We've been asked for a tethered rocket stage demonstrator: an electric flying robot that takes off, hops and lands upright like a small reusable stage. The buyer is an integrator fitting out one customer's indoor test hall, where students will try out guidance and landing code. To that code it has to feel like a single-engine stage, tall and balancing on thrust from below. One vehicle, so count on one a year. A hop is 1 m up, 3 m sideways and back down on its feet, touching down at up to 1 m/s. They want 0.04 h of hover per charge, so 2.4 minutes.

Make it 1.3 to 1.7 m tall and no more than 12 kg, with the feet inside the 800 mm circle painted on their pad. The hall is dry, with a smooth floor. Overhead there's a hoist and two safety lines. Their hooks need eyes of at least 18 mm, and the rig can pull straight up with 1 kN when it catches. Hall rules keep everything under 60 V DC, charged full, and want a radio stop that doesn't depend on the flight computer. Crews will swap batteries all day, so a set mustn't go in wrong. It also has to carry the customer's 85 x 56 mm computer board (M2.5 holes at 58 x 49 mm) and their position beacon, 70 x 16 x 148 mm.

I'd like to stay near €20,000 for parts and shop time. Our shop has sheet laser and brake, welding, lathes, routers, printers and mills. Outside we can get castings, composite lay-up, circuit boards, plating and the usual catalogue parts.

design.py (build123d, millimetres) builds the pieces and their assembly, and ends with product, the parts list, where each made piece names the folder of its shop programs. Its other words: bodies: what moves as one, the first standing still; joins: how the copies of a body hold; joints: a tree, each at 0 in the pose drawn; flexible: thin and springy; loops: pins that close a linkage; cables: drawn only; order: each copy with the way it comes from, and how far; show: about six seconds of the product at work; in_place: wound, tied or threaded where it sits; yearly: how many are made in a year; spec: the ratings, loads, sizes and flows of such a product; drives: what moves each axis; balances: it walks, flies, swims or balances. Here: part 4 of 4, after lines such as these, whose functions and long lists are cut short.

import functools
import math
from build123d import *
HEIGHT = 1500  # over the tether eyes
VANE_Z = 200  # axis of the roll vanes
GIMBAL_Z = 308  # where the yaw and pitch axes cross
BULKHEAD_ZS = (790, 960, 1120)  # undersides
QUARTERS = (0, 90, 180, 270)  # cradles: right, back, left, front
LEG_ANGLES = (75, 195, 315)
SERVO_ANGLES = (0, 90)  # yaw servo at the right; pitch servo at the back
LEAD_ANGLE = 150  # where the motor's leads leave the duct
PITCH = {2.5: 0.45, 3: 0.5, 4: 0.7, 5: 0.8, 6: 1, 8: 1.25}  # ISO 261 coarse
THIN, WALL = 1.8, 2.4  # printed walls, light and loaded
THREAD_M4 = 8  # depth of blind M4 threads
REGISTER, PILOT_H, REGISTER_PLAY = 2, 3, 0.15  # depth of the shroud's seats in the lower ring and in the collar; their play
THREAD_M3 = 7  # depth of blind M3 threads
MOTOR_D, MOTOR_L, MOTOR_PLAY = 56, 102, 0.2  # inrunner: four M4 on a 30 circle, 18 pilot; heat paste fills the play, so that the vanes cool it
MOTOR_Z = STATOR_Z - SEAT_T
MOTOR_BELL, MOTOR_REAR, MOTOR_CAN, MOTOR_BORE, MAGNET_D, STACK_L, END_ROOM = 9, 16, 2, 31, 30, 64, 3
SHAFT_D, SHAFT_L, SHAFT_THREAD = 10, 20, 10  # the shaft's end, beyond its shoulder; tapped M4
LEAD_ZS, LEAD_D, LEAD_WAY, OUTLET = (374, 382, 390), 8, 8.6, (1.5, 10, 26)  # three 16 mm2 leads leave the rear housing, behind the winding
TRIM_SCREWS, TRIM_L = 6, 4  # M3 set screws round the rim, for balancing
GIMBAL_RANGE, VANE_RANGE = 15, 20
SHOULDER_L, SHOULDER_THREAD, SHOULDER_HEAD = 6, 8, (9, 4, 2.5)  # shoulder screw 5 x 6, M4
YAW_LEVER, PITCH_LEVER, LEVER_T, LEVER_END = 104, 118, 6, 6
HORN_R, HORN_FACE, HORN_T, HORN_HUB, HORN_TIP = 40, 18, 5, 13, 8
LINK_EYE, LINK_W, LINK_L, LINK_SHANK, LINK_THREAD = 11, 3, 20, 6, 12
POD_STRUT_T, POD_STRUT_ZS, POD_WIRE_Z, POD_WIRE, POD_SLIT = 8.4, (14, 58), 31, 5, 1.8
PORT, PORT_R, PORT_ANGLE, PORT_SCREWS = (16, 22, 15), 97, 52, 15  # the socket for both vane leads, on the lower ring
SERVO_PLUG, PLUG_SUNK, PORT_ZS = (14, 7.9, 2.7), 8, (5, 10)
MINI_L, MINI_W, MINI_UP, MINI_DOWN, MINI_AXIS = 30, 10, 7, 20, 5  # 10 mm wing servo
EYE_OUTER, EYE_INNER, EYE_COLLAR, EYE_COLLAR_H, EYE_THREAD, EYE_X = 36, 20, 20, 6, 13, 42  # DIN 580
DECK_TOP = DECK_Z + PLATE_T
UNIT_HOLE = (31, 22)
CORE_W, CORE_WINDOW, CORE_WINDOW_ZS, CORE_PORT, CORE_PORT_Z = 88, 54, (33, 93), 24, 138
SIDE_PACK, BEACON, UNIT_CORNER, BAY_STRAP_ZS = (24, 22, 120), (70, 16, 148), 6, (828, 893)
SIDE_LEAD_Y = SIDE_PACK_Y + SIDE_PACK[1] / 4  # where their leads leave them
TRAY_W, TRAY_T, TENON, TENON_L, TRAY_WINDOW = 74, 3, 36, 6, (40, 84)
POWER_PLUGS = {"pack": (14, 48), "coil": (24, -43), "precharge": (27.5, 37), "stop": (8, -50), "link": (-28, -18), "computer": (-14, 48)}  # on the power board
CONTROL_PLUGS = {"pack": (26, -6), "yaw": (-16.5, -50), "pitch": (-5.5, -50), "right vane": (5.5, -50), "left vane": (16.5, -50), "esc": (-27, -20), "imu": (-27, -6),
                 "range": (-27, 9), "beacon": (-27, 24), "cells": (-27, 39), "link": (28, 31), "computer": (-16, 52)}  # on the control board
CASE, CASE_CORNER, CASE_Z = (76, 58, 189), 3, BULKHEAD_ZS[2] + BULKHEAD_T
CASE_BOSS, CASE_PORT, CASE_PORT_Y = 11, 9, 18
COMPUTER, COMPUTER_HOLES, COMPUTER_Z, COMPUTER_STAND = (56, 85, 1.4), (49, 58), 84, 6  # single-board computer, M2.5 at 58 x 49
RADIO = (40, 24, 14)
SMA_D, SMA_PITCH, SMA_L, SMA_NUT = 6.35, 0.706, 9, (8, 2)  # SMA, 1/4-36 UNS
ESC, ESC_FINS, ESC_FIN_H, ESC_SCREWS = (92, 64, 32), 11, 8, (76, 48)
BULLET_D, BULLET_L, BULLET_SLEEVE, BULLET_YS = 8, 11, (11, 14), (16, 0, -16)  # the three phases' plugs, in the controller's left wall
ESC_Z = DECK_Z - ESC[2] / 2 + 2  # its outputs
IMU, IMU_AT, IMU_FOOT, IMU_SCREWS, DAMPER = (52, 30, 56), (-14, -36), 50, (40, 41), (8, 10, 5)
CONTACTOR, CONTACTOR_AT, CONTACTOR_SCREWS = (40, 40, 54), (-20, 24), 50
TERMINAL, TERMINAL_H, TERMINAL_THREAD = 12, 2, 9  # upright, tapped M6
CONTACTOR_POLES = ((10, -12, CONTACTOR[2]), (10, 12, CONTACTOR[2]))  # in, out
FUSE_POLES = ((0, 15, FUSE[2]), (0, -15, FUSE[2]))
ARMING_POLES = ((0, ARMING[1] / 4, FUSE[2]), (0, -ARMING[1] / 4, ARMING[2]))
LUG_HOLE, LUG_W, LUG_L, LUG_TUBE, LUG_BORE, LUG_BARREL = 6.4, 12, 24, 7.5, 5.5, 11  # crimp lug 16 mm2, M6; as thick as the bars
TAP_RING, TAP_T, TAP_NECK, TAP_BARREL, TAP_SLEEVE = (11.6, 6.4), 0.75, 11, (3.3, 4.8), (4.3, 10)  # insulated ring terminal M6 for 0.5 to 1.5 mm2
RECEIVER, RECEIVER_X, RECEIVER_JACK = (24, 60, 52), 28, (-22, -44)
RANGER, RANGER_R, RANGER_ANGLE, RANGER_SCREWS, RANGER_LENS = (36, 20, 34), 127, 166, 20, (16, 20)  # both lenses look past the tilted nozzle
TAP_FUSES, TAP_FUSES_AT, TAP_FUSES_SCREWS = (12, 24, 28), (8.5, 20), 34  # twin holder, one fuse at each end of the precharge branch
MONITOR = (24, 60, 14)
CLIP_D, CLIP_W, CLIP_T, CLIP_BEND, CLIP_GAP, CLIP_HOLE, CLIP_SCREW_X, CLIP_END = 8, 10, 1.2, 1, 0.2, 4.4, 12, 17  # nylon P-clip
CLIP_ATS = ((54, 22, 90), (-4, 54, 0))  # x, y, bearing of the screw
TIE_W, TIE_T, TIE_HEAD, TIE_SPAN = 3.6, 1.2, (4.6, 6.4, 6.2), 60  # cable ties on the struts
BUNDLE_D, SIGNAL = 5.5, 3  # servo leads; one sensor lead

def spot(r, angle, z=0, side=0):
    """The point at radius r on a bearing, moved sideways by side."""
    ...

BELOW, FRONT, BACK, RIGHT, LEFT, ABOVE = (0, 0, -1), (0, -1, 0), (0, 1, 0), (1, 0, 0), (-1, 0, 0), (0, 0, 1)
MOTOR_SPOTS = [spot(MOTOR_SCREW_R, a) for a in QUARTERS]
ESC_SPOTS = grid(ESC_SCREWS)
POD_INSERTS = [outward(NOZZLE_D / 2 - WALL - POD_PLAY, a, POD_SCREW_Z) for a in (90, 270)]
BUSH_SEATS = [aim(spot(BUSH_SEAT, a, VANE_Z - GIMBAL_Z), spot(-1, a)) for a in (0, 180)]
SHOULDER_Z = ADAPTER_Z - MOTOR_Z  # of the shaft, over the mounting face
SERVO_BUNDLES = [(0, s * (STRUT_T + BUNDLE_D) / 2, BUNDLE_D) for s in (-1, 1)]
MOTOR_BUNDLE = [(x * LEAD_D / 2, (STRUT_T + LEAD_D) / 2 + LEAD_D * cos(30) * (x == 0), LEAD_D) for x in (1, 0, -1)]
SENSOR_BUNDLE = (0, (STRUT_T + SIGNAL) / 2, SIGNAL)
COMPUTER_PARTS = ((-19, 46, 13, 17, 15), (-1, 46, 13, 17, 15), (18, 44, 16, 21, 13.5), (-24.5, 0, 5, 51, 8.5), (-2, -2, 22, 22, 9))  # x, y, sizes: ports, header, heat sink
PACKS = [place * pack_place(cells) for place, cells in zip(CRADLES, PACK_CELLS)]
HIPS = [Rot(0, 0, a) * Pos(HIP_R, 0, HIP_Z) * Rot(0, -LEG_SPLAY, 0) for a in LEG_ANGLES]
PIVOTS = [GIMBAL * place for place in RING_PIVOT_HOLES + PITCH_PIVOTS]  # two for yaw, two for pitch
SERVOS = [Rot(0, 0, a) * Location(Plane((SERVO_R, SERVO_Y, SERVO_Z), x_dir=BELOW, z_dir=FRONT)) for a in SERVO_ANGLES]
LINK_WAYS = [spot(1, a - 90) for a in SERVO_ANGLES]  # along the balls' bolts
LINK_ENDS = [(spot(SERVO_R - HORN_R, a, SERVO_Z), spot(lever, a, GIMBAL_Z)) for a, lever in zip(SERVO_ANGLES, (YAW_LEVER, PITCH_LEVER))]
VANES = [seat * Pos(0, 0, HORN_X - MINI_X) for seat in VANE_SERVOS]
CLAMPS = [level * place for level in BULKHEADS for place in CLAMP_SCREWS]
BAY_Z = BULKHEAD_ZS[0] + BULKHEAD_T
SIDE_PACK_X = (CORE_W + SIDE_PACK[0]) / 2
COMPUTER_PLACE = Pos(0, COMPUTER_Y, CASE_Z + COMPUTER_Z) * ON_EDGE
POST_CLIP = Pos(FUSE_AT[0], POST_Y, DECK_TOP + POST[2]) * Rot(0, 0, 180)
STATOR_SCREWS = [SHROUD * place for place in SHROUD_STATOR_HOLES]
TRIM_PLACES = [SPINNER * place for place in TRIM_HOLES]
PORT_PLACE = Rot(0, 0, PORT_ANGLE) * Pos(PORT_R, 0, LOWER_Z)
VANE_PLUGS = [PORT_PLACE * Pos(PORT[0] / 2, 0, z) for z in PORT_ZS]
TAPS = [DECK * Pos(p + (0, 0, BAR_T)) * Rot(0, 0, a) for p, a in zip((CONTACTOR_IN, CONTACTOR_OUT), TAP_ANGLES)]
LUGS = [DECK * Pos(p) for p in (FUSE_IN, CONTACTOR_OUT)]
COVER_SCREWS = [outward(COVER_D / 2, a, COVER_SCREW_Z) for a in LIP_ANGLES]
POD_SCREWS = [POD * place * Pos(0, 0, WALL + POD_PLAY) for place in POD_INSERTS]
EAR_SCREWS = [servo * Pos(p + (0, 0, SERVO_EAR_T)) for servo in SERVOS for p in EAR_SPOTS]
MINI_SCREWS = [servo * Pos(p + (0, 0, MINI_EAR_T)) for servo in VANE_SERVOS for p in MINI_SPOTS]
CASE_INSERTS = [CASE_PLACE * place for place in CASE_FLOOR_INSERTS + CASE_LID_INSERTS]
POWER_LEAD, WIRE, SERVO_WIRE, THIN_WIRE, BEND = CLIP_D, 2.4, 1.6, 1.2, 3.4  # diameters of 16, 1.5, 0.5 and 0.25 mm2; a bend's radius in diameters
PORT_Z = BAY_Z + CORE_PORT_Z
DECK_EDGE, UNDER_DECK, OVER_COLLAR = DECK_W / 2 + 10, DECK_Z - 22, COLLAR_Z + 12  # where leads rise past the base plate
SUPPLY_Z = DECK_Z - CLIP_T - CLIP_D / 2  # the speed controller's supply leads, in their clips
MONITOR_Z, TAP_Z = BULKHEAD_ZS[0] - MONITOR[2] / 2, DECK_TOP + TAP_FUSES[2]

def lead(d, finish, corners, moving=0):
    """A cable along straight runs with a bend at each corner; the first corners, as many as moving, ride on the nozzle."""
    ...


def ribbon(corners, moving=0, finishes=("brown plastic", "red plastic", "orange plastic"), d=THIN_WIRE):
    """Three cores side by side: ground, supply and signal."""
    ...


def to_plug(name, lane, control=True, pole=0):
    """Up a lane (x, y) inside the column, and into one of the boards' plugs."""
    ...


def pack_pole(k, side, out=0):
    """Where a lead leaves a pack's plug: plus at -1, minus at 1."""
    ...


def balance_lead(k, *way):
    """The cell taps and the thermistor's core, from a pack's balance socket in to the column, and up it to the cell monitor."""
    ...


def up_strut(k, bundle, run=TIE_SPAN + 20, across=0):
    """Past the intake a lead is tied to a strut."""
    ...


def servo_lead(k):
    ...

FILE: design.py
def vane_lead(k, name):
    """The servo's own lead hangs in a loop from the nozzle's grommet to its plug; the harness runs on from the socket."""
    s, z, lane = 1 - 2 * k, VANE_Z + POD_WIRE_Z, (-CONTROL_PLUGS[name][0], 34)
    start, x, port = (s * 8, 0, VANE_Z + MINI_L - MINI_AXIS), s * 0.7, (PORT_PLACE * Pos(0, -4 * s, PORT[2])).position
    plug = [(VANE_PLUGS[k] * Pos(SERVO_PLUG[0] - PLUG_SUNK + out, 0, 0)).position for out in (24 + 5 * k, 0)]
    return [*ribbon([start, (s * 8, 0, z), (x, 14, z), (x, 100, z), (44 + s, 138, 205), spot(156 + 5 * k, PORT_ANGLE, 290), *plug], moving=4),
            *ribbon([port, port + (0, 0, 16), (64 + s, 96, 430), (64 + s, 96, OVER_COLLAR), *up_strut(0, SERVO_BUNDLES[1], across=s),
                     (36 + s, DECK_EDGE, UNDER_DECK), (36 + s, DECK_EDGE, 754 + 2 * s), (*lane, 754 + 2 * s), *to_plug(name, lane)])]


def tap_lead(k):
    """From a ring terminal on the contactor down into the near end of the precharge fuses' holder."""
    s, z = 2 * k - 1, TAP_Z - 6
    start = [(TAPS[k] * Pos(TAP_NECK + out, 0, TAP_BARREL[0] / 2)).position for out in (TAP_BARREL[1] - 0.8, TAP_SLEEVE[1] + 6)]
    end = Vector(TAP_FUSES_AT[0], TAP_FUSES_AT[1] + s * TAP_FUSES[1] / 2, z)
    return lead(SERVO_WIRE, "red rubber", [*start, end + (0, 12 * s, 0), end])


def side_pack_lead(s, middle, pole, finish):
    y, lane = SIDE_LEAD_Y - 0.6 * pole, (middle[0] + pole, middle[1])
    return lead(WIRE, finish, [(s * SIDE_PACK_X, y, BAY_Z + SIDE_PACK[2]), (s * SIDE_PACK_X, y, PORT_Z), (s * 32, y, PORT_Z), (*lane, PORT_Z), *to_plug("pack", lane, s < 0, pole)])


fuse_in, contactor_out = ((place * Pos(0, LUG_L, LUG_TUBE / 2)).position for place in LUGS)
plus_clip = (POST_CLIP * Pos(0, 0, CLIP_T + CLIP_D / 2)).position
header = (COMPUTER_PLACE * Pos(*COMPUTER_PARTS[3][:2], COMPUTER[2] + COMPUTER_PARTS[3][4])).position
usb_port = (COMPUTER_PLACE * Pos(COMPUTER_PARTS[0][0], COMPUTER_PARTS[0][1] + COMPUTER_PARTS[0][3] / 2, 9)).position
computer_power, computer_data = to_plug("computer", (POWER_PLUGS["computer"][0], -30), False)[::-1], to_plug("computer", (-CONTROL_PLUGS["computer"][0], 30))[::-1]
link_out, link_in = to_plug("link", (POWER_PLUGS["link"][0], -28), False)[::-1], to_plug("link", (-CONTROL_PLUGS["link"][0], 28))

# Rails:
#   51.8 V (58.8 V full), 130 A in hover, 200 A at peak: four propulsion batteries, 4 + 3 + 4 + 3 cells in series through the keyed plugs of one harness -> main fuse -> copper bar -> arming plug
#     -> copper bar -> contactor -> speed controller -> three bullet plugs and phase leads -> fan motor; all leads 16 mm2. The speed controller is set to 200 A from the packs, 210 A in the motor
#     and 25,000 rpm at most. Full thrust needs 45.3 V under load; the packs still give 46.5 V when the landing begins.
#     Precharge: a ring terminal and a 250 mA fuse at each pole of the contactor -> relay and 100 ohm on the power board. The controller closes it for two seconds before it arms; a stop opens it too.
#   11.1 V, 3 A: logic battery -> XT60 plug -> power board (fuse, switch) -> contactor coil, precharge relay, and two 5 V regulators of 2 A: one for the companion computer and its radio, one for the rest.
#   7.4 V, 13 A at peak: servo battery -> XT30 plug, so that the two small packs can't be swapped -> control board (15 A fuse, switch, stop transistor) -> four latching plugs,
#     each with its own fuse: 5 A and 0.5 mm2 for a nozzle servo (5 A stalled), 2 A and 0.25 mm2 for a vane servo (1.5 A stalled). Ahead of the stop transistor it also backs up the controller's 5 V.
# The control board drives the four servos (each reads its own potentiometer) and the speed controller (which reports voltage, current, speed and heat), and reads inertial unit, rangefinder,
# beacon and cell monitor. The monitor has each pack's balance lead: the controller lands when a cell falls to 3.5 V in hover, 80 % of the charge is drawn, or a pack reaches 60 C.
# Stop: when the receiver's run signal drops, a latch on the power board opens contactor, precharge relay and servo rail, and tells the controller. It stays open until its button is pressed
# with the run signal back and the controller disarmed.
# The two tether lines belong to the test rig and are left off.
cables = [
    *[lead(POWER_LEAD, "dark grey rubber", [pack_pole(k, -1), pack_pole(k, -1, 30), pack_pole(k - 1, 1, 30), pack_pole(k - 1, 1)]) for k in (0, 3, 2)],
    lead(POWER_LEAD, "black rubber", [pack_pole(0, 1), pack_pole(0, 1, 60), (88, pack_pole(0, 1, 60).Y, SUPPLY_Z), (88, CLIP_ATS[0][1], SUPPLY_Z), (ESC[0] / 2, CLIP_ATS[0][1], SUPPLY_Z)]),
    lead(POWER_LEAD, "dark red rubber", [pack_pole(1, -1), pack_pole(1, -1, 22), (50, 112, plus_clip.Z), plus_clip + (0, 16, 0), fuse_in]),
    lead(POWER_LEAD, "dark red rubber", [contactor_out, (contactor_out.X, 96, contactor_out.Z), (CLIP_ATS[1][0], 96, SUPPLY_Z), (CLIP_ATS[1][0], ESC[1] / 2, SUPPLY_Z)]),
    *[lead(LEAD_D, finish, [spot(MOTOR_D / 2 + OUTLET[0], LEAD_ANGLE, z), spot(128 - 8 * k, LEAD_ANGLE, z), spot(128 - 8 * k, LEAD_ANGLE, OVER_COLLAR), *up_strut(1, MOTOR_BUNDLE[k], TIE_SPAN / 2),
                            bow, (-88, y, ESC_Z), (-ESC[0] / 2 - BULLET_SLEEVE[1], y, ESC_Z)])
      for k, (z, bow, y, finish) in enumerate(zip(LEAD_ZS, ((-94, 50, 622), (-94, 42, 614), (-92, 14, 616)), BULLET_YS, ("dark red rubber", "black rubber", "dark yellow rubber")))],
    tap_lead(0),
    tap_lead(1),
    *[lead(SERVO_WIRE, "red rubber", [(TAP_FUSES_AT[0] + pole, 22, TAP_Z), (TAP_FUSES_AT[0] + pole, 22, 750), (pole - 2, -20, 750), (pole - 2, -20, 900), (pole - 8, -37, 930),
                                      *to_plug("precharge", (pole - 8, -37), False, pole)]) for pole in (-2, 2)],
    balance_lead(0, (60, 26), (60, 60), (-22, 60), (-22, MONITOR[1] / 2)),
    balance_lead(1, (-32, 66), (-32, MONITOR[1] / 2)),
    balance_lead(2, (-58, -12), (-RECEIVER_X - MONITOR[0] / 2, -12)),
    balance_lead(3, (0, -66), (-RECEIVER_X, -66), (-RECEIVER_X, -MONITOR[1] / 2)),
    lead(SIGNAL, "black plastic", [(MONITOR[0] / 2 - RECEIVER_X, 13, MONITOR_Z), (-4, 13, MONITOR_Z), (-4, 13, 850), (-20, 30, 900), *to_plug("cells", (-20, 30))]),
    *ribbon([*servo_lead(0), (DECK_EDGE, 35, UNDER_DECK), (DECK_EDGE, 35, 732), (17, 35, 732), *to_plug("yaw", (17, 35))], d=SERVO_WIRE),
    *ribbon([*servo_lead(1), (-38, DECK_EDGE, UNDER_DECK), (-38, DECK_EDGE, 762), (6, 34, 762), *to_plug("pitch", (6, 34))], d=SERVO_WIRE),
    *vane_lead(0, "right vane"),
    *vane_lead(1, "left vane"),
    lead(SIGNAL, "black plastic", [(4, ESC[1] / 2, ESC_Z), (4, DECK_EDGE, ESC_Z), (4, DECK_EDGE, 746), (11, 27, 746), *to_plug("esc", (11, 27))]),
    lead(SIGNAL, "black plastic", [(*IMU_AT, DECK_TOP + DAMPER[1] + IMU[2]), (*IMU_AT, 752), (0, 27, 752), *to_plug("imu", (0, 27))]),
    lead(SIGNAL, "white plastic", [spot(RANGER_R, RANGER_ANGLE, 470, RANGER[0] / 2), spot(RANGER_R, RANGER_ANGLE, 470, 28), spot(100, 200, 466), spot(100, 228, 462), (-36, -94, 456),
                                         (-16, -98, 430), (-18, -98, 395), (-38, -92, 376), (-62, -80, 392), (-68, -76, 430), (-56, -92, 465), (-58, -94, OVER_COLLAR),
                                         *up_strut(2, SENSOR_BUNDLE), (-36, -DECK_EDGE, UNDER_DECK), (-34, -DECK_EDGE, 766), (-12, 27, 766), *to_plug("range", (-12, 27))]),
    lead(SIGNAL, "black plastic", [(0, -CORE_W / 2, PORT_Z), (0, -24, PORT_Z), (20, 30, PORT_Z), *to_plug("beacon", (20, 30))]),
    *[side_pack_lead(s, lane, pole, finish) for s, lane, half in ((1, (16, -33), 3.6), (-1, (-4, 19), 2.5)) for pole, finish in ((half * s, "red plastic"), (-half * s, "black plastic"))],
    *[lead(THIN_WIRE + 0.6, finish, [(CONTACTOR_AT[0] - 10 + pole, 14, DECK_TOP + CONTACTOR[2]), (CONTACTOR_AT[0] - 10 + pole, 14, 742), (8 + pole, -35, 742), *to_plug("coil", (8 + pole, -35), False, pole)])
      for pole, finish in ((-1.25, "red plastic"), (1.25, "black plastic"))],
    *ribbon([(RECEIVER_X - RECEIVER[0] / 2, -26, 770), (3, -26, 770), (3, -26, 900), (8, -26, 930), *to_plug("stop", (8, -26), False)], finishes=("black plastic", "red plastic", "white plastic")),
    lead(SIGNAL, "white plastic", [*link_out, (-TRAY_W / 2 - 7, -28, link_out[0][2] + 14), (-TRAY_W / 2 - 7, 28, link_in[0][2] - 14), *link_in]),
    lead(SIGNAL, "red plastic", [*computer_power, (0, -CASE_PORT_Y, BULKHEAD_ZS[2] - 2), (0, -CASE_PORT_Y, CASE_Z + 24), (header.X, -12, header.Z - 20), header - (0, 0, 20)]),
    lead(SIGNAL, "black plastic", [*computer_data, (0, CASE_PORT_Y, BULKHEAD_ZS[2] - 2), (0, CASE_PORT_Y, CASE_Z + 16), (-8, -8, CASE_Z + 40), (header.X, -8, header.Z), header]),
    lead(SIGNAL, "black plastic", [(8, 0, CASE_Z + CASE[2] - THIN - RADIO[2]), (8, 0, usb_port.Z + 22), usb_port + (0, 0, 12), usb_port]),
]


# ================================================================ product
def each(name, *numbers):
    """Copies of a piece: the first so many, or from the first number to the second."""
    first, last = (1, *numbers)[-2:]
    return [f"{name}-{k}" for k in range(first, last + 1)]


def put(names, way=None, travel=30):
    step = {"put": [names] if isinstance(names, str) else names}
    return step if way is None else {**step, "from": list(way), "travel": travel}


def axis_of(place):
    return (place * Pos(0, 0, 1)).position - place.position


def put_along(name, places, travel=30, first=1):
    """One step a copy, each along its own z."""
    return [put(f"{name}-{k}", axis_of(place), travel) for k, place in enumerate(places, first)]


def group(name, *steps):
    return {"group": name, "steps": list(steps)}


def made(name, material, finish):
    return {name: {"folder": name.lower().replace(" ", "_"), "material": material, "finish": finish}}


def unit(bought, material, finish, grams, *threads):
    return {"bought": bought, "material": material, "finish": finish, "grams": grams, **({"threads": list(threads)} if threads else {})}


def thread(m, start, way, depth, male=False, pitch=None):
    return {"male": male, "d": m, "pitch": pitch or PITCH[m], "from": list(Vector(start)), "to": list(Vector(start) + Vector(way) * depth)}


def terminal_threads(poles):
    return [thread(6, (x, y, z + TERMINAL_H), BELOW, TERMINAL_THREAD + 1) for x, y, z in poles]


def pivot_steps(k):
    way = axis_of(PIVOTS[k - 1])
    return [put(f"Pivot spacer-{k}", way), put([f"Pivot bearing inner-{k}", f"Pivot bearing outer-{k}"], way), put(f"Pivot screw-{k}", way)]


def pivot_parts(*numbers):
    return [f"{name}-{k}" for name in ("Pivot spacer", "Pivot bearing inner", "Pivot screw") for k in numbers]


def terminal_steps(first, last):
    """Flat washers, spring washers and screws, tightened to 5 N m, and the rubber covers over them."""
    return [*[put(each(f"Terminal {name}", first, last), ABOVE, 60) for name in ("washer", "lock washer", "screw")], put(TERMINAL_COVERS[first - 1:last], ABOVE, 60)]


def bulkhead_steps(k, *more):
    """A bulkhead with its nuts and what it carries slides down the rails, and its four clamps are drawn shut."""
    nuts = put(each("Clamp nut", 4 * k - 3, 4 * k), ABOVE, 20)
    return [group(f"bulkhead {k}", put(f"Bulkhead-{k}"), nuts, *more), put(f"@bulkhead {k}", ABOVE, HEIGHT + 60 - BULKHEAD_ZS[k - 1]), *put_along("Clamp screw", CLAMPS[4 * k - 4:4 * k], 30, 4 * k - 3)]


ALU, BLACK_ALU, BLACK_PLASTIC = "aluminium 6061-T6", "#1d1d1f anodised aluminium", "black plastic"
MOTOR_NAME = "brushless inrunner motor 56 x 102, 650 rpm/V, 51.8 V, 6 kW at the shaft, 9 kW peak, 3 N m, class H, sensorless, two 6901 bearings, keyed and tapped 10 mm shaft end"
ROTOR_NAME = "ducted fan rotor 139 mm, 12 blades, on an aluminium hub, balanced G2.5, 140 N at 25000 rpm and 3 N m"
SERVO_NAME = "hobby servo standard 65 g, digital, 7.4 V, 3.2 N m, with potentiometer and 40 mm aluminium horn"
MINI_NAME = "hobby servo mini 23 g, digital, 7.4 V, 0.75 N m, with potentiometer and horn"
PACK_NAME = "lithium polymer battery {}, 5.5 Ah, 45C, with keyed two-pole connector, and balance socket with thermistor for the protection monitor"
ESC_NAME = "brushless speed controller 14S, 60 V, 220 A, with heat sink, telemetry, settable current and speed limits, and three insulated 8 mm bullet sockets"
LUG_NAME, TAP_NAME = "tubular crimp lug 16 mm2, M6, with adhesive-lined heat-shrink sleeve", "crimp ring terminal M6, red, 0.5-1.5 mm2"
FOOT_NAME = "rubber ferrule for 14 mm tube, with steel disc"
BEARING_NAME, LINK_NAME = "flanged ball bearing F695ZZ 5 x 13 x 4", "ball link M3 with stand-off ball, tilts 25 deg"
# Every thread without a lock nut or jam nut gets thread lock, the vane shafts and pivot screws too; beside printed pieces a grade that is safe for plastics.
STANDARD = {
    "ISO4762 M2.5x6": ["Computer screw"], "ISO4762 M3x8": ["Lower ring screw", "Damper screw", "Holder screw"], "ISO4762 M3x10": ["Arm screw"],
    "ISO4762 M3x12": ["Lip screw", "Rangefinder screw", "Socket screw"], "ISO4762 M3x16": ["Receiver screw", "Monitor screw", "Case screw", "Inlet screw"],
    "ISO4762 M3x20": ["Link screw, thread lock", "Clamp screw"], "ISO4762 M3x22": ["Board screw"],
    "ISO4762 M4x8": ["Unit screw", "Clip screw"], "ISO4762 M4x14": ["Cradle screw"], "ISO4762 M4x10": ["Shroud screw, thread lock", "Servo screw, thread lock"],
    "ISO4762 M4x12": ["Strut head screw", "Bracket screw", "Clevis screw"], "ISO4762 M4x16": ["Fork screw", "Stay screw"], "ISO4762 M4x35": ["Leg bolt", "Post screw"],
    "ISO4762 M4x50": ["Spinner screw, thread lock"], "ISO4762 M4x60": ["Cone screw"], "ISO4762 M5x16": ["Rail screw"], "ISO4762 M6x14": ["Terminal screw"],
    "ISO7380 M3x6": ["Fairing screw"], "ISO7380 M3x8": ["Pod screw", "Lid screw"], "ISO7380 M3x12": ["Cover screw"], "ISO10642 M3x10": ["Stator screw, thread lock"],
    "ISO10642 M3x12": ["Controller screw"], "ISO10642 M4x12": ["Strut foot screw", "Motor screw, thread lock"], "ISO4026 M3x4": ["Trim screw, thread lock"],
    "TAPPING 2.2x6.5": ["Vane servo screw"], "ISO2338 3x10": ["Collar dowel", "Ring dowel"], "ISO2338 3x20": ["Drive pin"], "ISO4032 M3": ["Pushrod nut"],
    "ISO4032 M8": ["Lifting eye nut", "Tether eye nut"], "ISO10511 M3": ["Clamp nut", "Board nut"], "ISO10511 M4": ["Leg nut"], "DIN137 M3": ["Lip washer", "Inlet washer"], "ISO7089 M4": ["Clip washer"],
    "ISO7089 M6": ["Terminal washer"], "ISO2338 4x16": ["Stay dowel"],
    "INSERT M2.5x4": ["Computer insert"], "INSERT M3x4": ["Fairing insert", "Arm insert", "Pod insert", "Vane insert", "Case insert"], "INSERT M4x6": ["Pivot insert"], "INSERT M4x8": ["Cradle insert"],
}
SERVO_STALL, MINI_STALL, SERVO_SPEED, MINI_SPEED = 3.2, 0.75, 460, 600  # N m, degrees a second
FAN_RPM = 25000  # full thrust, 132 N of the bare rotor's 140 once the duct has taken its share; it hovers at 22,500
SWING, ROCK = [-70, 70], [-25, 25]  # a ball link about its bolt, and across it
BALL_RANGES = {"yaw": {"tilt": SWING, "lean": ROCK, "turn": ROCK}, "pitch": {"tilt": ROCK, "lean": SWING, "turn": ROCK}}
CENTRE = [0, 0, GIMBAL_Z]
MOTOR_PARTS = ["Motor case-1", "Motor stator-1", "Motor rotor-1", *each("Motor bearing", 2)]
PACK_COPIES = ["Side propulsion battery-1", "Middle propulsion battery-1", "Side propulsion battery-2", "Middle propulsion battery-2"]
CRADLE_COPIES = ["Pack cradle-1", "Slim cradle-1", "Pack cradle-2", "Slim cradle-2"]
STRAP_COPIES = ["Pack strap-1", "Slim pack strap-1", "Pack strap-2", "Slim pack strap-2"]
TERMINAL_COVERS = ["Fuse boot-1", *each("Terminal cap", 4), "Contactor boot-1"]
CABLE_TIES = [each("Servo cable tie", 2), ["Power cable tie-1"], each("Signal cable tie", 2)]  # strut by strut
BAY_UNITS = ["Logic battery-1", "Servo battery-1", "Position beacon-1"]

product = {
    "name": "Tethered vertical-landing rocket stage demonstrator, an electric ducted-fan flying robot",
    "yearly": 1,
    "pieces": {
        **made("Collar ring", ALU, "#e4e0cf paint"), **made("Intake strut", ALU, "#6b6248 anodised aluminium"), **made("Pack cradle", "ASA", "#e2dcc8 plastic"),
        **made("Slim cradle", "ASA", "#e2dcc8 plastic"),
        **made("Shroud", ALU, BLACK_ALU), **made("Stator", ALU, BLACK_ALU), **made("Inlet lip", "PETG", BLACK_PLASTIC), **made("Tail cone", ALU, BLACK_ALU),
        **made("Lead fairing", "ASA", BLACK_PLASTIC), **made("Rotor adapter", "aluminium 7075-T6", "aluminium"), **made("Rotor sleeve", ALU, "aluminium"), **made("Spinner", ALU, BLACK_ALU),
        **made("Duct cover", "PETG", BLACK_PLASTIC), **made("Lower ring", ALU, BLACK_ALU), **made("Exit lip", "PETG", BLACK_PLASTIC), **made("Gimbal fork", ALU, BLACK_ALU),
        **made("Gimbal ring", ALU, BLACK_ALU), **made("Pivot spacer", "brass C360", "brass"), **made("Nozzle", "PETG", BLACK_PLASTIC), **made("Pitch arm", ALU, BLACK_ALU),
        **made("Servo bracket", ALU, BLACK_ALU), **made("Pushrod", "stainless steel 303", "stainless steel"), **made("Vane pod", "ASA", BLACK_PLASTIC),
        **made("Roll vane", "ASA", BLACK_PLASTIC), **made("Vane shaft", "stainless steel 303", "stainless steel"), **made("Leg clevis", ALU, "aluminium"),
        **made("Leg stay", ALU, "aluminium"), **made("Leg socket", ALU, "aluminium"),
        **made("Base plate", ALU, "white paint"), **made("Top cap", ALU, "white paint"), **made("Rail", ALU, "aluminium"), **made("Rail plug", ALU, "aluminium"),
        **made("Bulkhead", "ASA", "white plastic"), **made("Battery core", "ASA", BLACK_PLASTIC), **made("Board tray", "ASA", BLACK_PLASTIC),
        **made("Power board", "FR4", "black"), **made("Control board", "FR4", "black"), **made("Computer case", "ASA", BLACK_PLASTIC), **made("Case lid", "ASA", BLACK_PLASTIC),
        **made("Case grille", "aluminium 5052-H32", "#7c7e7c anodised aluminium"), **made("Fuse bar", "copper", "dark red paint"), **made("Contactor bar", "copper", "dark red paint"),
        **{name: {"bought": size} for size, names in STANDARD.items() for name in names},
        "Motor case": unit(MOTOR_NAME, "aluminium", BLACK_ALU, 215, *[thread(4, p, BELOW, MOTOR_BELL - 1) for p in MOTOR_SPOTS], thread(4, (0, 0, -MOTOR_L - REGISTER), ABOVE, THREAD_M4 + 1)),
        "Motor stator": unit(MOTOR_NAME, "electrical steel and copper", "copper", 480),
        "Motor rotor": unit(MOTOR_NAME, "steel and magnets", "steel", 385, thread(4, (0, 0, SHOULDER_Z + SHAFT_L), BELOW, SHAFT_THREAD)),
        "Motor bearing": unit(MOTOR_NAME, "bearing steel", "steel", 11),
        "Shaft key": unit("parallel key DIN6885 A 3 x 3 x 16, steel C45", "steel C45", "steel", 1.1),
        "Fan rotor": unit(ROTOR_NAME, "pa6, carbon-filled", BLACK_PLASTIC, 66),
        "Rotor hub": unit(ROTOR_NAME, "aluminium", "aluminium", 18),
        "Phase socket": unit(ESC_NAME, "pa6 and gold-plated brass", BLACK_PLASTIC, 5),
        "Phase plug": unit("insulated bullet plug 8 mm, 60 V 220 A, sprung, gold-plated, for 16 mm2", "pa6 and gold-plated brass", BLACK_PLASTIC, 7),
        "Speed controller": unit(ESC_NAME, "aluminium", "#4a1620 anodised aluminium", 290, *[thread(3, p, BELOW, THREAD_M3) for p in ESC_SPOTS]),
        "Side propulsion battery": unit(PACK_NAME.format("4S, 14.8 V"), "lithium polymer", "#77706a plastic", 550),
        "Middle propulsion battery": unit(PACK_NAME.format("3S, 11.1 V"), "lithium polymer", "#4a1c24 plastic", 415),
        "Pack plug": unit("keyed two-pole battery plug, 8 mm contacts, 60 V 200 A", "pa6", BLACK_PLASTIC, 18),
        "Cell monitor": unit("battery protection monitor 14S, four balance and thermistor inputs, 5 V 0.3 W, isolated I2C", "abs", BLACK_PLASTIC, 22,
                             *[thread(3, (RECEIVER_X - UNIT_HOLE[0], s * UNIT_HOLE[1], 0), BELOW, THREAD_M3) for s in (-1, 1)]),
        "Logic battery": unit("lithium polymer battery 3S, 11.1 V, 1.3 Ah, with protection, thermistor and XT60 plug", "lithium polymer", "#38383a plastic", 110),
        "Servo battery": unit("lithium polymer battery 2S, 7.4 V, 2 Ah, 15C, with protection, thermistor and XT30 plug", "lithium polymer", "#5a5a5a plastic", 110),
        **{name: {**unit("hook-and-loop strap 14 x 250", "nylon webbing", "black fabric", 4), "flexible": True} for name in ("Pack strap", "Slim pack strap")},
        "Bay strap": {**unit("hook-and-loop strap 14 x 500", "nylon webbing", "black fabric", 8), "flexible": True},
        "Contactor": unit("DC contactor 60 V 200 A, coil 12 V 0.35 A", "pbt", "dark grey plastic", 180, *terminal_threads(CONTACTOR_POLES)),
        "Precharge fuses": unit("twin fuse holder with two time-lag fuses 5 x 20, 250 mA, 60 V", "pbt", BLACK_PLASTIC, 10),
        "Cable lug": unit(LUG_NAME, "copper, tinned", "tin", 4.9),
        "Lug sleeve": unit(LUG_NAME, "polyolefin rubber", "dark red rubber", 0.4),
        "Tap terminal": unit(TAP_NAME, "copper, tinned", "tin", 0.86),
        "Tap sleeve": unit(TAP_NAME, "pvc", "red plastic", 0.08),
        "Terminal lock washer": unit("spring lock washer M6, DIN 7980, square section, 6.1 x 9.9 x 1.6", "spring steel", "zinc steel", 0.49),
        "Terminal cap": unit("insulating cap for an M6 socket head with its washers", "rubber", "dark red rubber", 1.1),
        "Fuse boot": unit("insulating terminal boot for a 16 mm2 lug on an M6 screw", "rubber", "dark red rubber", 2),
        "Contactor boot": unit("insulating terminal boot for a 16 mm2 lug on an M6 screw, slit for a tap", "rubber", "dark red rubber", 2),
        "Clip post": unit("aluminium round spacer M4 x 25, plain, outside 8", "aluminium", "aluminium", 2.4),
        "Vane lead socket": unit("twin servo socket block, 3-pole, keyed, 3 A", "pa6", BLACK_PLASTIC, 6, *[thread(3, (0, s * PORT_SCREWS / 2, 0), ABOVE, THREAD_M3) for s in (-1, 1)]),

        "Vane lead plug": unit("servo plug, 3-pole, keyed, 3 A", "pa6", BLACK_PLASTIC, 0.4),
        "Lead clip": {**unit("nylon P-clip 8 mm, 10 wide, M4, black", "pa6", BLACK_PLASTIC, 0.75), "flexible": True},
        **{f"{name} cable tie": {**unit("cable tie 3.6 x 140, nylon, 180 N", "pa66", BLACK_PLASTIC, 0.5), "flexible": True} for name in ("Servo", "Power", "Signal")},
        "Main fuse": unit("bolt-down fuse 70 V 200 A in its holder", "pbt", BLACK_PLASTIC, 45, *terminal_threads(FUSE_POLES)),
        "Arming socket": unit("arming connector 8 mm, 60 V 200 A, socket", "pa6", BLACK_PLASTIC, 35, *terminal_threads(ARMING_POLES)),
        "Arming plug": unit("arming connector 8 mm, 60 V 200 A, bridge plug", "pa6", BLACK_PLASTIC, 20),
        "Inertial unit": unit("inertial measurement unit 5 V 0.5 W, serial", "aluminium", "#4a6f9e paint", 85),
        "Damper": unit("rubber buffer mount 8 x 10 M3, stud and tapped hole", "rubber", "black rubber", 1.5, thread(3, (0, 0, 0), BELOW, DAMPER[2], True), thread(3, (0, 0, DAMPER[1]), BELOW, DAMPER[2] + 1)),
        "Laser rangefinder": unit("laser rangefinder 5 V 0.6 W, 40 m, I2C", "abs", "grey plastic", 24, *[thread(3, (s * RANGER_SCREWS / 2, 0, 0), BELOW, THREAD_M3) for s in (-1, 1)]),
        "Position beacon": unit("indoor positioning beacon 5 V 0.5 W, ultrasonic and radio, I2C", "abs", BLACK_PLASTIC, 70),
        "Stop receiver": unit("radio stop receiver 868 MHz, 5 V, fail-safe run output", "abs", BLACK_PLASTIC, 45, thread(SMA_D, (RECEIVER[0] / 2, *RECEIVER_JACK), RIGHT, SMA_L - THIN, True, SMA_PITCH),
                              *[thread(3, (UNIT_HOLE[0] - RECEIVER_X, s * UNIT_HOLE[1], 0), BELOW, THREAD_M3) for s in (-1, 1)]),
        "Stop antenna": unit("whip antenna 868 MHz, SMA, with knuckle", "tpe", BLACK_PLASTIC, 9, thread(SMA_D, (0, 0, 0), ABOVE, SMA_L - 1, False, SMA_PITCH)),
        "Telemetry radio": unit("telemetry radio 2.4 GHz, USB 5 V 1 W, SMA bulkhead jack", "aluminium", "aluminium", 22, thread(SMA_D, (0, 0, 0), ABOVE, SMA_L + SMA_NUT[1], True, SMA_PITCH)),
        "Jack nut": unit("SMA bulkhead nut 1/4-36", "brass", "brass", 0.4, thread(SMA_D, (0, 0, 0), ABOVE, SMA_NUT[1], False, SMA_PITCH)),
        "Telemetry antenna": unit("stub antenna 2.4 GHz, SMA", "tpe", BLACK_PLASTIC, 24, thread(SMA_D, (0, 0, 0), ABOVE, SMA_L, False, SMA_PITCH)),
        "Companion computer": unit("single-board computer 85 x 56, 5 V 6 W, with heat sink", "FR4", "green", 52),
        "Nozzle servo case": unit(SERVO_NAME, "pa6, glass-filled", BLACK_PLASTIC, 62),
        "Nozzle servo output": unit(SERVO_NAME, "steel", "steel", 3),
        "Nozzle servo horn": unit(SERVO_NAME, "aluminium", "aluminium", 6, thread(3, (0, -HORN_R, HORN_FACE), BELOW, HORN_T)),
        "Vane servo case": unit(MINI_NAME, "aluminium", "#a01c1c anodised aluminium", 21),
        "Vane servo output": unit(MINI_NAME, "steel", "steel", 2),
        "Link ball": unit(LINK_NAME, "steel", "chrome", 2),
        "Link eye": unit(LINK_NAME, "pa6", BLACK_PLASTIC, 0.7, thread(3, (0, LINK_L, 0), FRONT, LINK_THREAD)),
        "Pivot bearing inner": unit(BEARING_NAME, "bearing steel", "steel", 0.7),
        "Pivot bearing outer": unit(BEARING_NAME, "bearing steel", "steel", 1.9),
        "Pivot screw": unit("shoulder screw 5 x 6, M4, 12.9", "alloy steel 12.9", "steel", 3.5, thread(4, (0, 0, 0), BELOW, SHOULDER_THREAD, True)),
        "Vane bush": unit("flanged plain bush 4 x 5.5 x 4, flange 9.5, plastic", "filled pa6 with solid lubricant", "dark grey plastic", 0.12),
        "Lead grommet": unit("slit rubber grommet for a 9 mm hole, bore 4", "rubber", "black rubber", 0.2),
        "Leg": unit("carbon fibre tube 14 x 10, pull-wound, 120 GPa, 900 MPa in bending, cut to 512 and cross-drilled", "carbon fibre", BLACK_PLASTIC, 60),
        "Foot": unit(FOOT_NAME, "rubber", "black rubber", 5.5),
        "Foot disc": unit(FOOT_NAME, "steel", "steel", 1.7),
        "Lifting eye": unit("eye bolt DIN580 M8, 140 kg, steel C15E, zinc-plated", "forged steel C15E", "zinc steel", 47, thread(8, (0, 0, 0), BELOW, EYE_THREAD, True)),
        "Tether eye": unit("eye bolt DIN580 M8, 140 kg, steel C15E, zinc-plated", "forged steel C15E", "zinc steel", 47, thread(8, (0, 0, 0), BELOW, EYE_THREAD, True)),
        "Board spacer": unit("aluminium round spacer M3 x 5, plain, outside 6", "aluminium", "aluminium", 0.3),
    },
    "bodies": {
        "frame": ["Collar ring-1"],
        "fan": ["Motor rotor-1", "Shaft key-1", "Rotor adapter-1", *each("Drive pin", 2), "Fan rotor-1", "Rotor hub-1", "Rotor sleeve-1", "Spinner-1", *each("Trim screw, thread lock", TRIM_SCREWS),
                "Spinner screw, thread lock-1"],
        "gimbal ring": ["Gimbal ring-1", *pivot_parts(1, 2), *each("Pivot bearing outer", 3, 4), "Link ball-2", "Link screw, thread lock-2"],
        "nozzle": ["Nozzle-1", *pivot_parts(3, 4), *each("Pivot insert", 2), "Pitch arm-1", *each("Arm insert", 2), *each("Arm screw", 2), "Link ball-4", "Link screw, thread lock-4", "Vane pod-1",
                   "Lead grommet-1", *each("Pod insert", 2), *each("Pod screw", 2), *each("Vane servo case", 2), *each("Vane servo screw", 4), *each("Vane bush", 2)],
        **{f"{side} vane": [f"Vane servo output-{k}", f"Roll vane-{k}", f"Vane insert-{k}", f"Vane shaft-{k}"] for k, side in enumerate(("right", "left"), 1)},
        **{f"{axis} horn": [f"Nozzle servo output-{k}", f"Nozzle servo horn-{k}", f"Link ball-{2 * k - 1}", f"Link screw, thread lock-{2 * k - 1}"] for k, axis in enumerate(("yaw", "pitch"), 1)},
        **{f"{axis} rod": [f"Pushrod-{k}", *each("Link eye", 2 * k - 1, 2 * k), *each("Pushrod nut", 2 * k - 1, 2 * k)] for k, axis in enumerate(("yaw", "pitch"), 1)},
    },
    "joins": [
        *[[f"Cradle insert-{k + 1}", CRADLE_COPIES[k // 2], "press"] for k in range(8)],
        *[[copy, host, "press"] for name, count, host in (("Fairing insert", 1, "Lead fairing-1"), ("Pivot insert", 2, "Nozzle-1"), ("Arm insert", 2, "Nozzle-1"), ("Vane bush", 2, "Nozzle-1"),
                                                          ("Pod insert", 2, "Vane pod-1"), ("Case insert", 8, "Computer case-1"), ("Computer insert", 4, "Computer case-1"),
                                                          ("Collar dowel", 1, "Collar ring-1"), ("Ring dowel", 3, "Lower ring-1"), ("Stay dowel", 6, "Lower ring-1"), ("Shaft key", 1, "Motor rotor-1"),
                                                          ("Rotor sleeve", 1, "Spinner-1"), ("Lead grommet", 1, "Nozzle-1"), ("Vane lead plug", 2, "Vane lead socket-1"),
                                                          ("Drive pin", 2, "Rotor adapter-1"), ("Arming plug", 1, "Arming socket-1")) for copy in each(name, count)],
        *[[f"Pivot bearing outer-{k}", host, "press"] for k, host in enumerate((*each("Gimbal fork", 2), "Gimbal ring-1", "Gimbal ring-1"), 1)],
        *[[f"Foot-{k}", f"Leg-{k}", "press"] for k in (1, 2, 3)],
        *[[f"Vane insert-{k}", f"Roll vane-{k}", "press"] for k in (1, 2)],
        *[[f"Pack plug-{k}", pack, "press"] for k, pack in enumerate(PACK_COPIES, 1)],
        *[[f"Phase plug-{k}", f"Phase socket-{k}", "press"] for k in (1, 2, 3)],
        *[[cover, screw, "press"] for cover, screw in zip(TERMINAL_COVERS, each("Terminal screw", 6))],
        *[[f"Leg-{k}", f"Leg socket-{k}", "glue"] for k in (1, 2, 3)],  # epoxy
        *[[f"Rail plug-{k + end}", f"Rail-{k}", "glue"] for k in (1, 2, 3, 4) for end in (0, 4)],  # epoxy
        *[[bulkhead, rail, "clamp"] for bulkhead in each("Bulkhead", 3) for rail in each("Rail", 4)],
        *[[strap, other, "tie"] for strap, *held in zip(STRAP_COPIES, PACK_COPIES, CRADLE_COPIES) for other in held],
        *[[strap, other, "tie"] for strap in each("Bay strap", 2) for other in (*BAY_UNITS, "Rail-2", "Rail-4")],
        *[[tie, f"Intake strut-{k}", "tie"] for k, ties in enumerate(CABLE_TIES, 1) for tie in ties],
    ],
    "joints": [
        {"name": "fan", "type": "hinge", "on": "frame", "moves": "fan", "at": [0, 0, MOTOR_Z], "axis": ABOVE},
        {"name": "nozzle yaw", "type": "hinge", "on": "frame", "moves": "gimbal ring", "at": CENTRE, "axis": BACK, "range": [-GIMBAL_RANGE, GIMBAL_RANGE]},
        {"name": "nozzle pitch", "type": "hinge", "on": "gimbal ring", "moves": "nozzle", "at": CENTRE, "axis": RIGHT, "range": [-GIMBAL_RANGE, GIMBAL_RANGE]},
        *[{"name": f"{side} vane", "type": "hinge", "on": "nozzle", "moves": f"{side} vane", "at": list(place.position), "axis": list(axis_of(place)), "range": [-VANE_RANGE, VANE_RANGE]}
          for side, place in zip(("right", "left"), VANES)],
        *[{"name": f"{axis} horn", "type": "hinge", "on": "frame", "moves": f"{axis} horn", "at": list(place.position), "axis": list(axis_of(place)), "range": [-60, 60]}
          for axis, place in zip(("yaw", "pitch"), SERVOS)],
        *[{"name": f"{axis} rod", "type": "ball", "on": f"{axis} horn", "moves": f"{axis} rod", "at": list(top), "axis": list((top - low).normalized()), "range": BALL_RANGES[axis]}
          for axis, (top, low) in zip(("yaw", "pitch"), LINK_ENDS)],
    ],
    "loops": [{"between": [f"{axis} rod", body], "type": "ball", "at": list(low), "axis": list(way)} for axis, body, (_, low), way in zip(("yaw", "pitch"), ("gimbal ring", "nozzle"), LINK_ENDS, LINK_WAYS)],
    "drives": [
        {"joint": "fan", "by": ["Motor stator-1", "Motor rotor-1"], "rated": 2.5, "peak": 3, "speed": FAN_RPM * 6},
        *[{"joint": f"nozzle {axis}", "by": [f"Nozzle servo case-{k}", f"Nozzle servo output-{k}"], "rated": round(SERVO_STALL / 3 * lever / HORN_R, 1), "peak": round(0.9 * SERVO_STALL * lever / HORN_R, 1),
           "speed": round(SERVO_SPEED * HORN_R / lever)} for k, (axis, lever) in enumerate((("yaw", YAW_LEVER), ("pitch", PITCH_LEVER)), 1)],
        *[{"joint": f"{side} vane", "by": [f"Vane servo case-{k}", f"Vane servo output-{k}"], "rated": MINI_STALL / 3, "peak": MINI_STALL, "speed": MINI_SPEED} for k, side in enumerate(("right", "left"), 1)],
    ],
    "balances": True,
    "cables": cables,
    "order": [
        put("Collar ring-1"),
        put("Collar dowel-1", ABOVE),
        put([*each("Servo bracket", 2), "Laser rangefinder-1"], BELOW, 40),
        put([*each("Bracket screw", 4), *each("Rangefinder screw", 2)], ABOVE),
        put("Shroud-1", ABOVE, 150),
        put(each("Shroud screw, thread lock", 6), ABOVE),
        put("Stator-1", BELOW, 120),
        *put_along("Stator screw, thread lock", STATOR_SCREWS),
        group("fairing", put("Lead fairing-1"), put("Fairing insert-1", spot(1, LEAD_ANGLE))),
        put("@fairing", BELOW, 70),
        put("Fairing screw-1", spot(1, LEAD_ANGLE)),
        put("Duct cover-1", BELOW, 200),
        *put_along("Cover screw", COVER_SCREWS),
        group("motor", put(MOTOR_PARTS), put("Shaft key-1", RIGHT), put("Tail cone-1", BELOW), put("Cone screw-1", BELOW, 70)),
        put("@motor", BELOW, 140),  # its leads ride up into the open slots of fairing, shroud and cover
        put(each("Motor screw, thread lock", 4), ABOVE, 50),
        group("adapter", put("Rotor adapter-1"), put(each("Drive pin", 2), ABOVE)),
        put("@adapter", ABOVE, 40),
        put(["Fan rotor-1", "Rotor hub-1"], ABOVE, 50),
        group("spinner", put("Spinner-1"), put("Rotor sleeve-1", BELOW, 50), *put_along("Trim screw, thread lock", TRIM_PLACES)),
        put("@spinner", ABOVE, 40),
        put("Spinner screw, thread lock-1", ABOVE, 60),  # the fan is now run up and balanced in place to 0.4 g mm (ISO 21940, G6.3), by changing trim screws for longer or shorter ones
        put("Inlet lip-1", ABOVE, 60),
        put(each("Inlet washer", 3), ABOVE),
        put(each("Inlet screw", 3), ABOVE, 40),
        group("column", put("Base plate-1"), put(["Speed controller-1", *each("Phase socket", 3)], BELOW), put(each("Controller screw", 4), ABOVE),
              put(each("Intake strut", 4), BELOW), put(each("Strut head screw", 8), ABOVE),
              put(each("Lead clip", 2), BELOW), put(each("Clip washer", 2), BELOW), put(each("Clip screw", 2), BELOW), put("Precharge fuses-1", ABOVE), put(each("Holder screw", 2), ABOVE, 40),
              put(["Contactor-1", "Main fuse-1", "Arming socket-1", *each("Damper", 4)], ABOVE), put(each("Unit screw", 6), ABOVE, 80), put("Inertial unit-1", ABOVE, 70), put(each("Damper screw", 4), ABOVE, 70),
              put(["Fuse bar-1", "Cable lug-1", "Lug sleeve-1"], ABOVE, 60), *terminal_steps(1, 3),
              put("Clip post-1", ABOVE), put("Lead clip-3", ABOVE), put("Clip washer-3", ABOVE), put("Post screw-1", ABOVE, 40),
              put(["Contactor bar-1", "Cable lug-2", "Lug sleeve-2"], ABOVE, 60), put([*each("Tap terminal", 2), *each("Tap sleeve", 2)], ABOVE), *terminal_steps(4, 6),
              *[step for k in (1, 2, 3, 4) for step in (group(f"rail {k}", put(f"Rail-{k}"), put(f"Rail plug-{k}", BELOW), put(f"Rail plug-{k + 4}", ABOVE)), put(f"@rail {k}", ABOVE, 80))],
              put(each("Rail screw", 4), BELOW),
              *bulkhead_steps(1, put(["Stop receiver-1", "Cell monitor-1"], BELOW), put([*each("Receiver screw", 2), *each("Monitor screw", 2)], ABOVE), put("Stop antenna-1", RIGHT)),
              put("Battery core-1", ABOVE, 680),
              *bulkhead_steps(2),
              group("boards", put("Board tray-1"), put(each("Board spacer", 4), FRONT), put("Power board-1", FRONT), put(each("Board screw", 4), FRONT), put(each("Board spacer", 5, 8), BACK),
                    put("Control board-1", BACK), put(each("Board nut", 4), BACK)),
              {"put": ["@boards"], "path": [[0, 0, 20], [0, -100, 0]]},
              *bulkhead_steps(3, group("computer", put("Computer case-1"), *put_along("Case insert", CASE_INSERTS), put(each("Computer insert", 4), FRONT, 60), put("Companion computer-1", FRONT, 60),
                                       put(each("Computer screw", 4), FRONT, 60), {"put": ["Telemetry radio-1"], "path": [[0, 0, -12], [0, -60, 0]]}, put("Jack nut-1", ABOVE), put("Telemetry antenna-1", ABOVE),
                                       put("Case lid-1", FRONT), put("Case grille-1", FRONT), put(each("Lid screw", 4), FRONT)),
                              put("@computer", ABOVE), put(each("Case screw", 4), BELOW)),
              group("cap", put("Top cap-1"), put(["Lifting eye-1", *each("Tether eye", 2)], ABOVE), put(["Lifting eye nut-1", *each("Tether eye nut", 2)], BELOW)),
              put("@cap", ABOVE), put(each("Rail screw", 5, 8), ABOVE)),
        put("@column", ABOVE, 60),
        put(each("Strut foot screw", 8), BELOW),
        put(each("Phase plug", 3), LEFT),  # on the motor's leads, which come up through the collar's window
        *[step for k, a in enumerate(QUARTERS, 1) for step in (group(f"cradle {k}", put(CRADLE_COPIES[k - 1]), put(each("Cradle insert", 2 * k - 1, 2 * k), BELOW)), put(f"@cradle {k}", spot(1, a), 60))],
        put(each("Cradle screw", 8), BELOW, 100),
        *[put([f"Nozzle servo {part}-{k}" for part in ("case", "output", "horn")], spot(1, a), 70) for k, a in enumerate(SERVO_ANGLES, 1)],
        *put_along("Servo screw, thread lock", EAR_SCREWS),
        put(each("Leg clevis", 3), BELOW),
        put(each("Clevis screw", 6), BELOW),
        group("lower ring", put("Lower ring-1"), put("Ring dowel-1", ABOVE), put(each("Ring dowel", 2, 3), BELOW), put(each("Stay dowel", 6), ABOVE), put(each("Gimbal fork", 2), BELOW),
              put([*each("Leg stay", 3), "Vane lead socket-1"], ABOVE), put([*each("Fork screw", 4), *each("Stay screw", 6)], ABOVE), put(each("Socket screw", 2), BELOW)),
        put("@lower ring", BELOW, 100),
        put(each("Lower ring screw", 6), BELOW, 80),
        put("Exit lip-1", BELOW, 80),
        put(each("Lip washer", 3), BELOW, 90),
        put(each("Lip screw", 3), BELOW, 90),
        group("nozzle", put("Nozzle-1"), *put_along("Pivot insert", PIVOTS[2:]), *put_along("Vane bush", BUSH_SEATS), put(each("Arm insert", 2), RIGHT, 60),
              put("Pitch arm-1", RIGHT, 100), put(each("Arm screw", 2), RIGHT, 60),
              group("vane pod", put("Vane pod-1"), *put_along("Pod insert", POD_INSERTS),
                    *[put([f"Vane servo case-{k}", f"Vane servo output-{k}"], axis_of(place), 40) for k, place in enumerate(VANES, 1)], *put_along("Vane servo screw", MINI_SCREWS),
                    *[step for k, place in enumerate(VANES, 1) for step in (group(f"vane {k}", put(f"Roll vane-{k}"), put(f"Vane insert-{k}", axis_of(place))), put(f"@vane {k}", axis_of(place)))]),
              put("@vane pod", ABOVE, 170), *put_along("Pod screw", POD_SCREWS), *put_along("Vane shaft", VANES), put("Lead grommet-1", BACK),
              put("Gimbal ring-1", ABOVE), *pivot_steps(3), *pivot_steps(4)),
        put("@nozzle", BELOW, 80),
        *pivot_steps(1),
        *pivot_steps(2),
        put(each("Vane lead plug", 2), spot(1, PORT_ANGLE)),
        *[step for k, way in enumerate(LINK_WAYS, 1) for step in (
            group(f"pushrod {k}", put(f"Pushrod-{k}"), *[put([f"{name}-{2 * k - end}" for name in names], (LINK_ENDS[k - 1][1 - end] - LINK_ENDS[k - 1][end]).normalized())
                                                         for end in (1, 0) for names in (["Pushrod nut"], ["Link ball", "Link eye"])]),
            {"put": [f"@pushrod {k}"], "path": [list(way * 4), list(spot(110, SERVO_ANGLES[k - 1]))]}, put(each("Link screw, thread lock", 2 * k - 1, 2 * k), way))],
        *[step for k, (a, hip) in enumerate(zip(LEG_ANGLES, HIPS), 1) for step in (
            group(f"leg {k}", put(f"Leg socket-{k}"), put(f"Leg-{k}", -axis_of(hip), 150), put([f"Foot-{k}", f"Foot disc-{k}"], -axis_of(hip))), put(f"@leg {k}", -axis_of(hip), 150),
            put(each("Leg bolt", 2 * k - 1, 2 * k), spot(1, a + 90), 35), put(each("Leg nut", 2 * k - 1, 2 * k), spot(1, a - 90), 15))],
        *[put(copy, way, 40) for copy, way in zip(BAY_UNITS, (RIGHT, LEFT, FRONT))],
        *[put(copy, axis_of(place), 130) for copy, place in zip(PACK_COPIES, PACKS)],
        {"put": [*each("Bay strap", 2), *STRAP_COPIES, *[tie for ties in CABLE_TIES for tie in ties]], "in_place": "wound"},
        *put_along("Pack plug", PACKS),
        put("Arming plug-1", FRONT),
    ],
    "show": [
        {"move": {"fan": 720}, "seconds": 1},
        {"move": {"fan": 1800, "nozzle yaw": 14, "right vane": 15, "left vane": 15}, "seconds": 1, "steady": True},
        {"move": {"fan": 2880, "nozzle yaw": -14, "right vane": -15, "left vane": -15}, "seconds": 1.2, "steady": True},
        {"move": {"fan": 3960, "nozzle yaw": 0, "nozzle pitch": 14, "right vane": 20, "left vane": 20}, "seconds": 1, "steady": True},
        {"move": {"fan": 5040, "nozzle pitch": -14, "right vane": -20, "left vane": -20}, "seconds": 1.2, "steady": True},
        {"move": {"fan": 5760, "nozzle pitch": 0, "right vane": 0, "left vane": 0}, "seconds": 1},
    ],
    "spec": {"size": [None, None, HEIGHT], "grams": 10000, "volts": 51.8, "watts": 6600, "run_hours": 0.04, "rpm": FAN_RPM,
             "loads": [{"on": "Lifting eye-1", "newtons": 1000, "way": ABOVE}, {"on": "Tether eye-1", "newtons": 1000, "way": ABOVE}, {"on": "Fan rotor-1", "newtons": 140, "way": ABOVE},  # the tether's catch; full thrust
                       {"on": "Foot-1", "newtons": 660, "way": list(axis_of(HIPS[0]))},  # landing at 1 m/s on feet that grip
                       {"on": "Foot-2", "newtons": 400, "way": ABOVE},  # on feet that slide, where the legs' flex takes it
                       {"on": "Foot-3", "newtons": 150, "way": list(spot(1, LEG_ANGLES[2] + 90))}]},  # and a foot that is dragged sideways as it drifts or spins
}
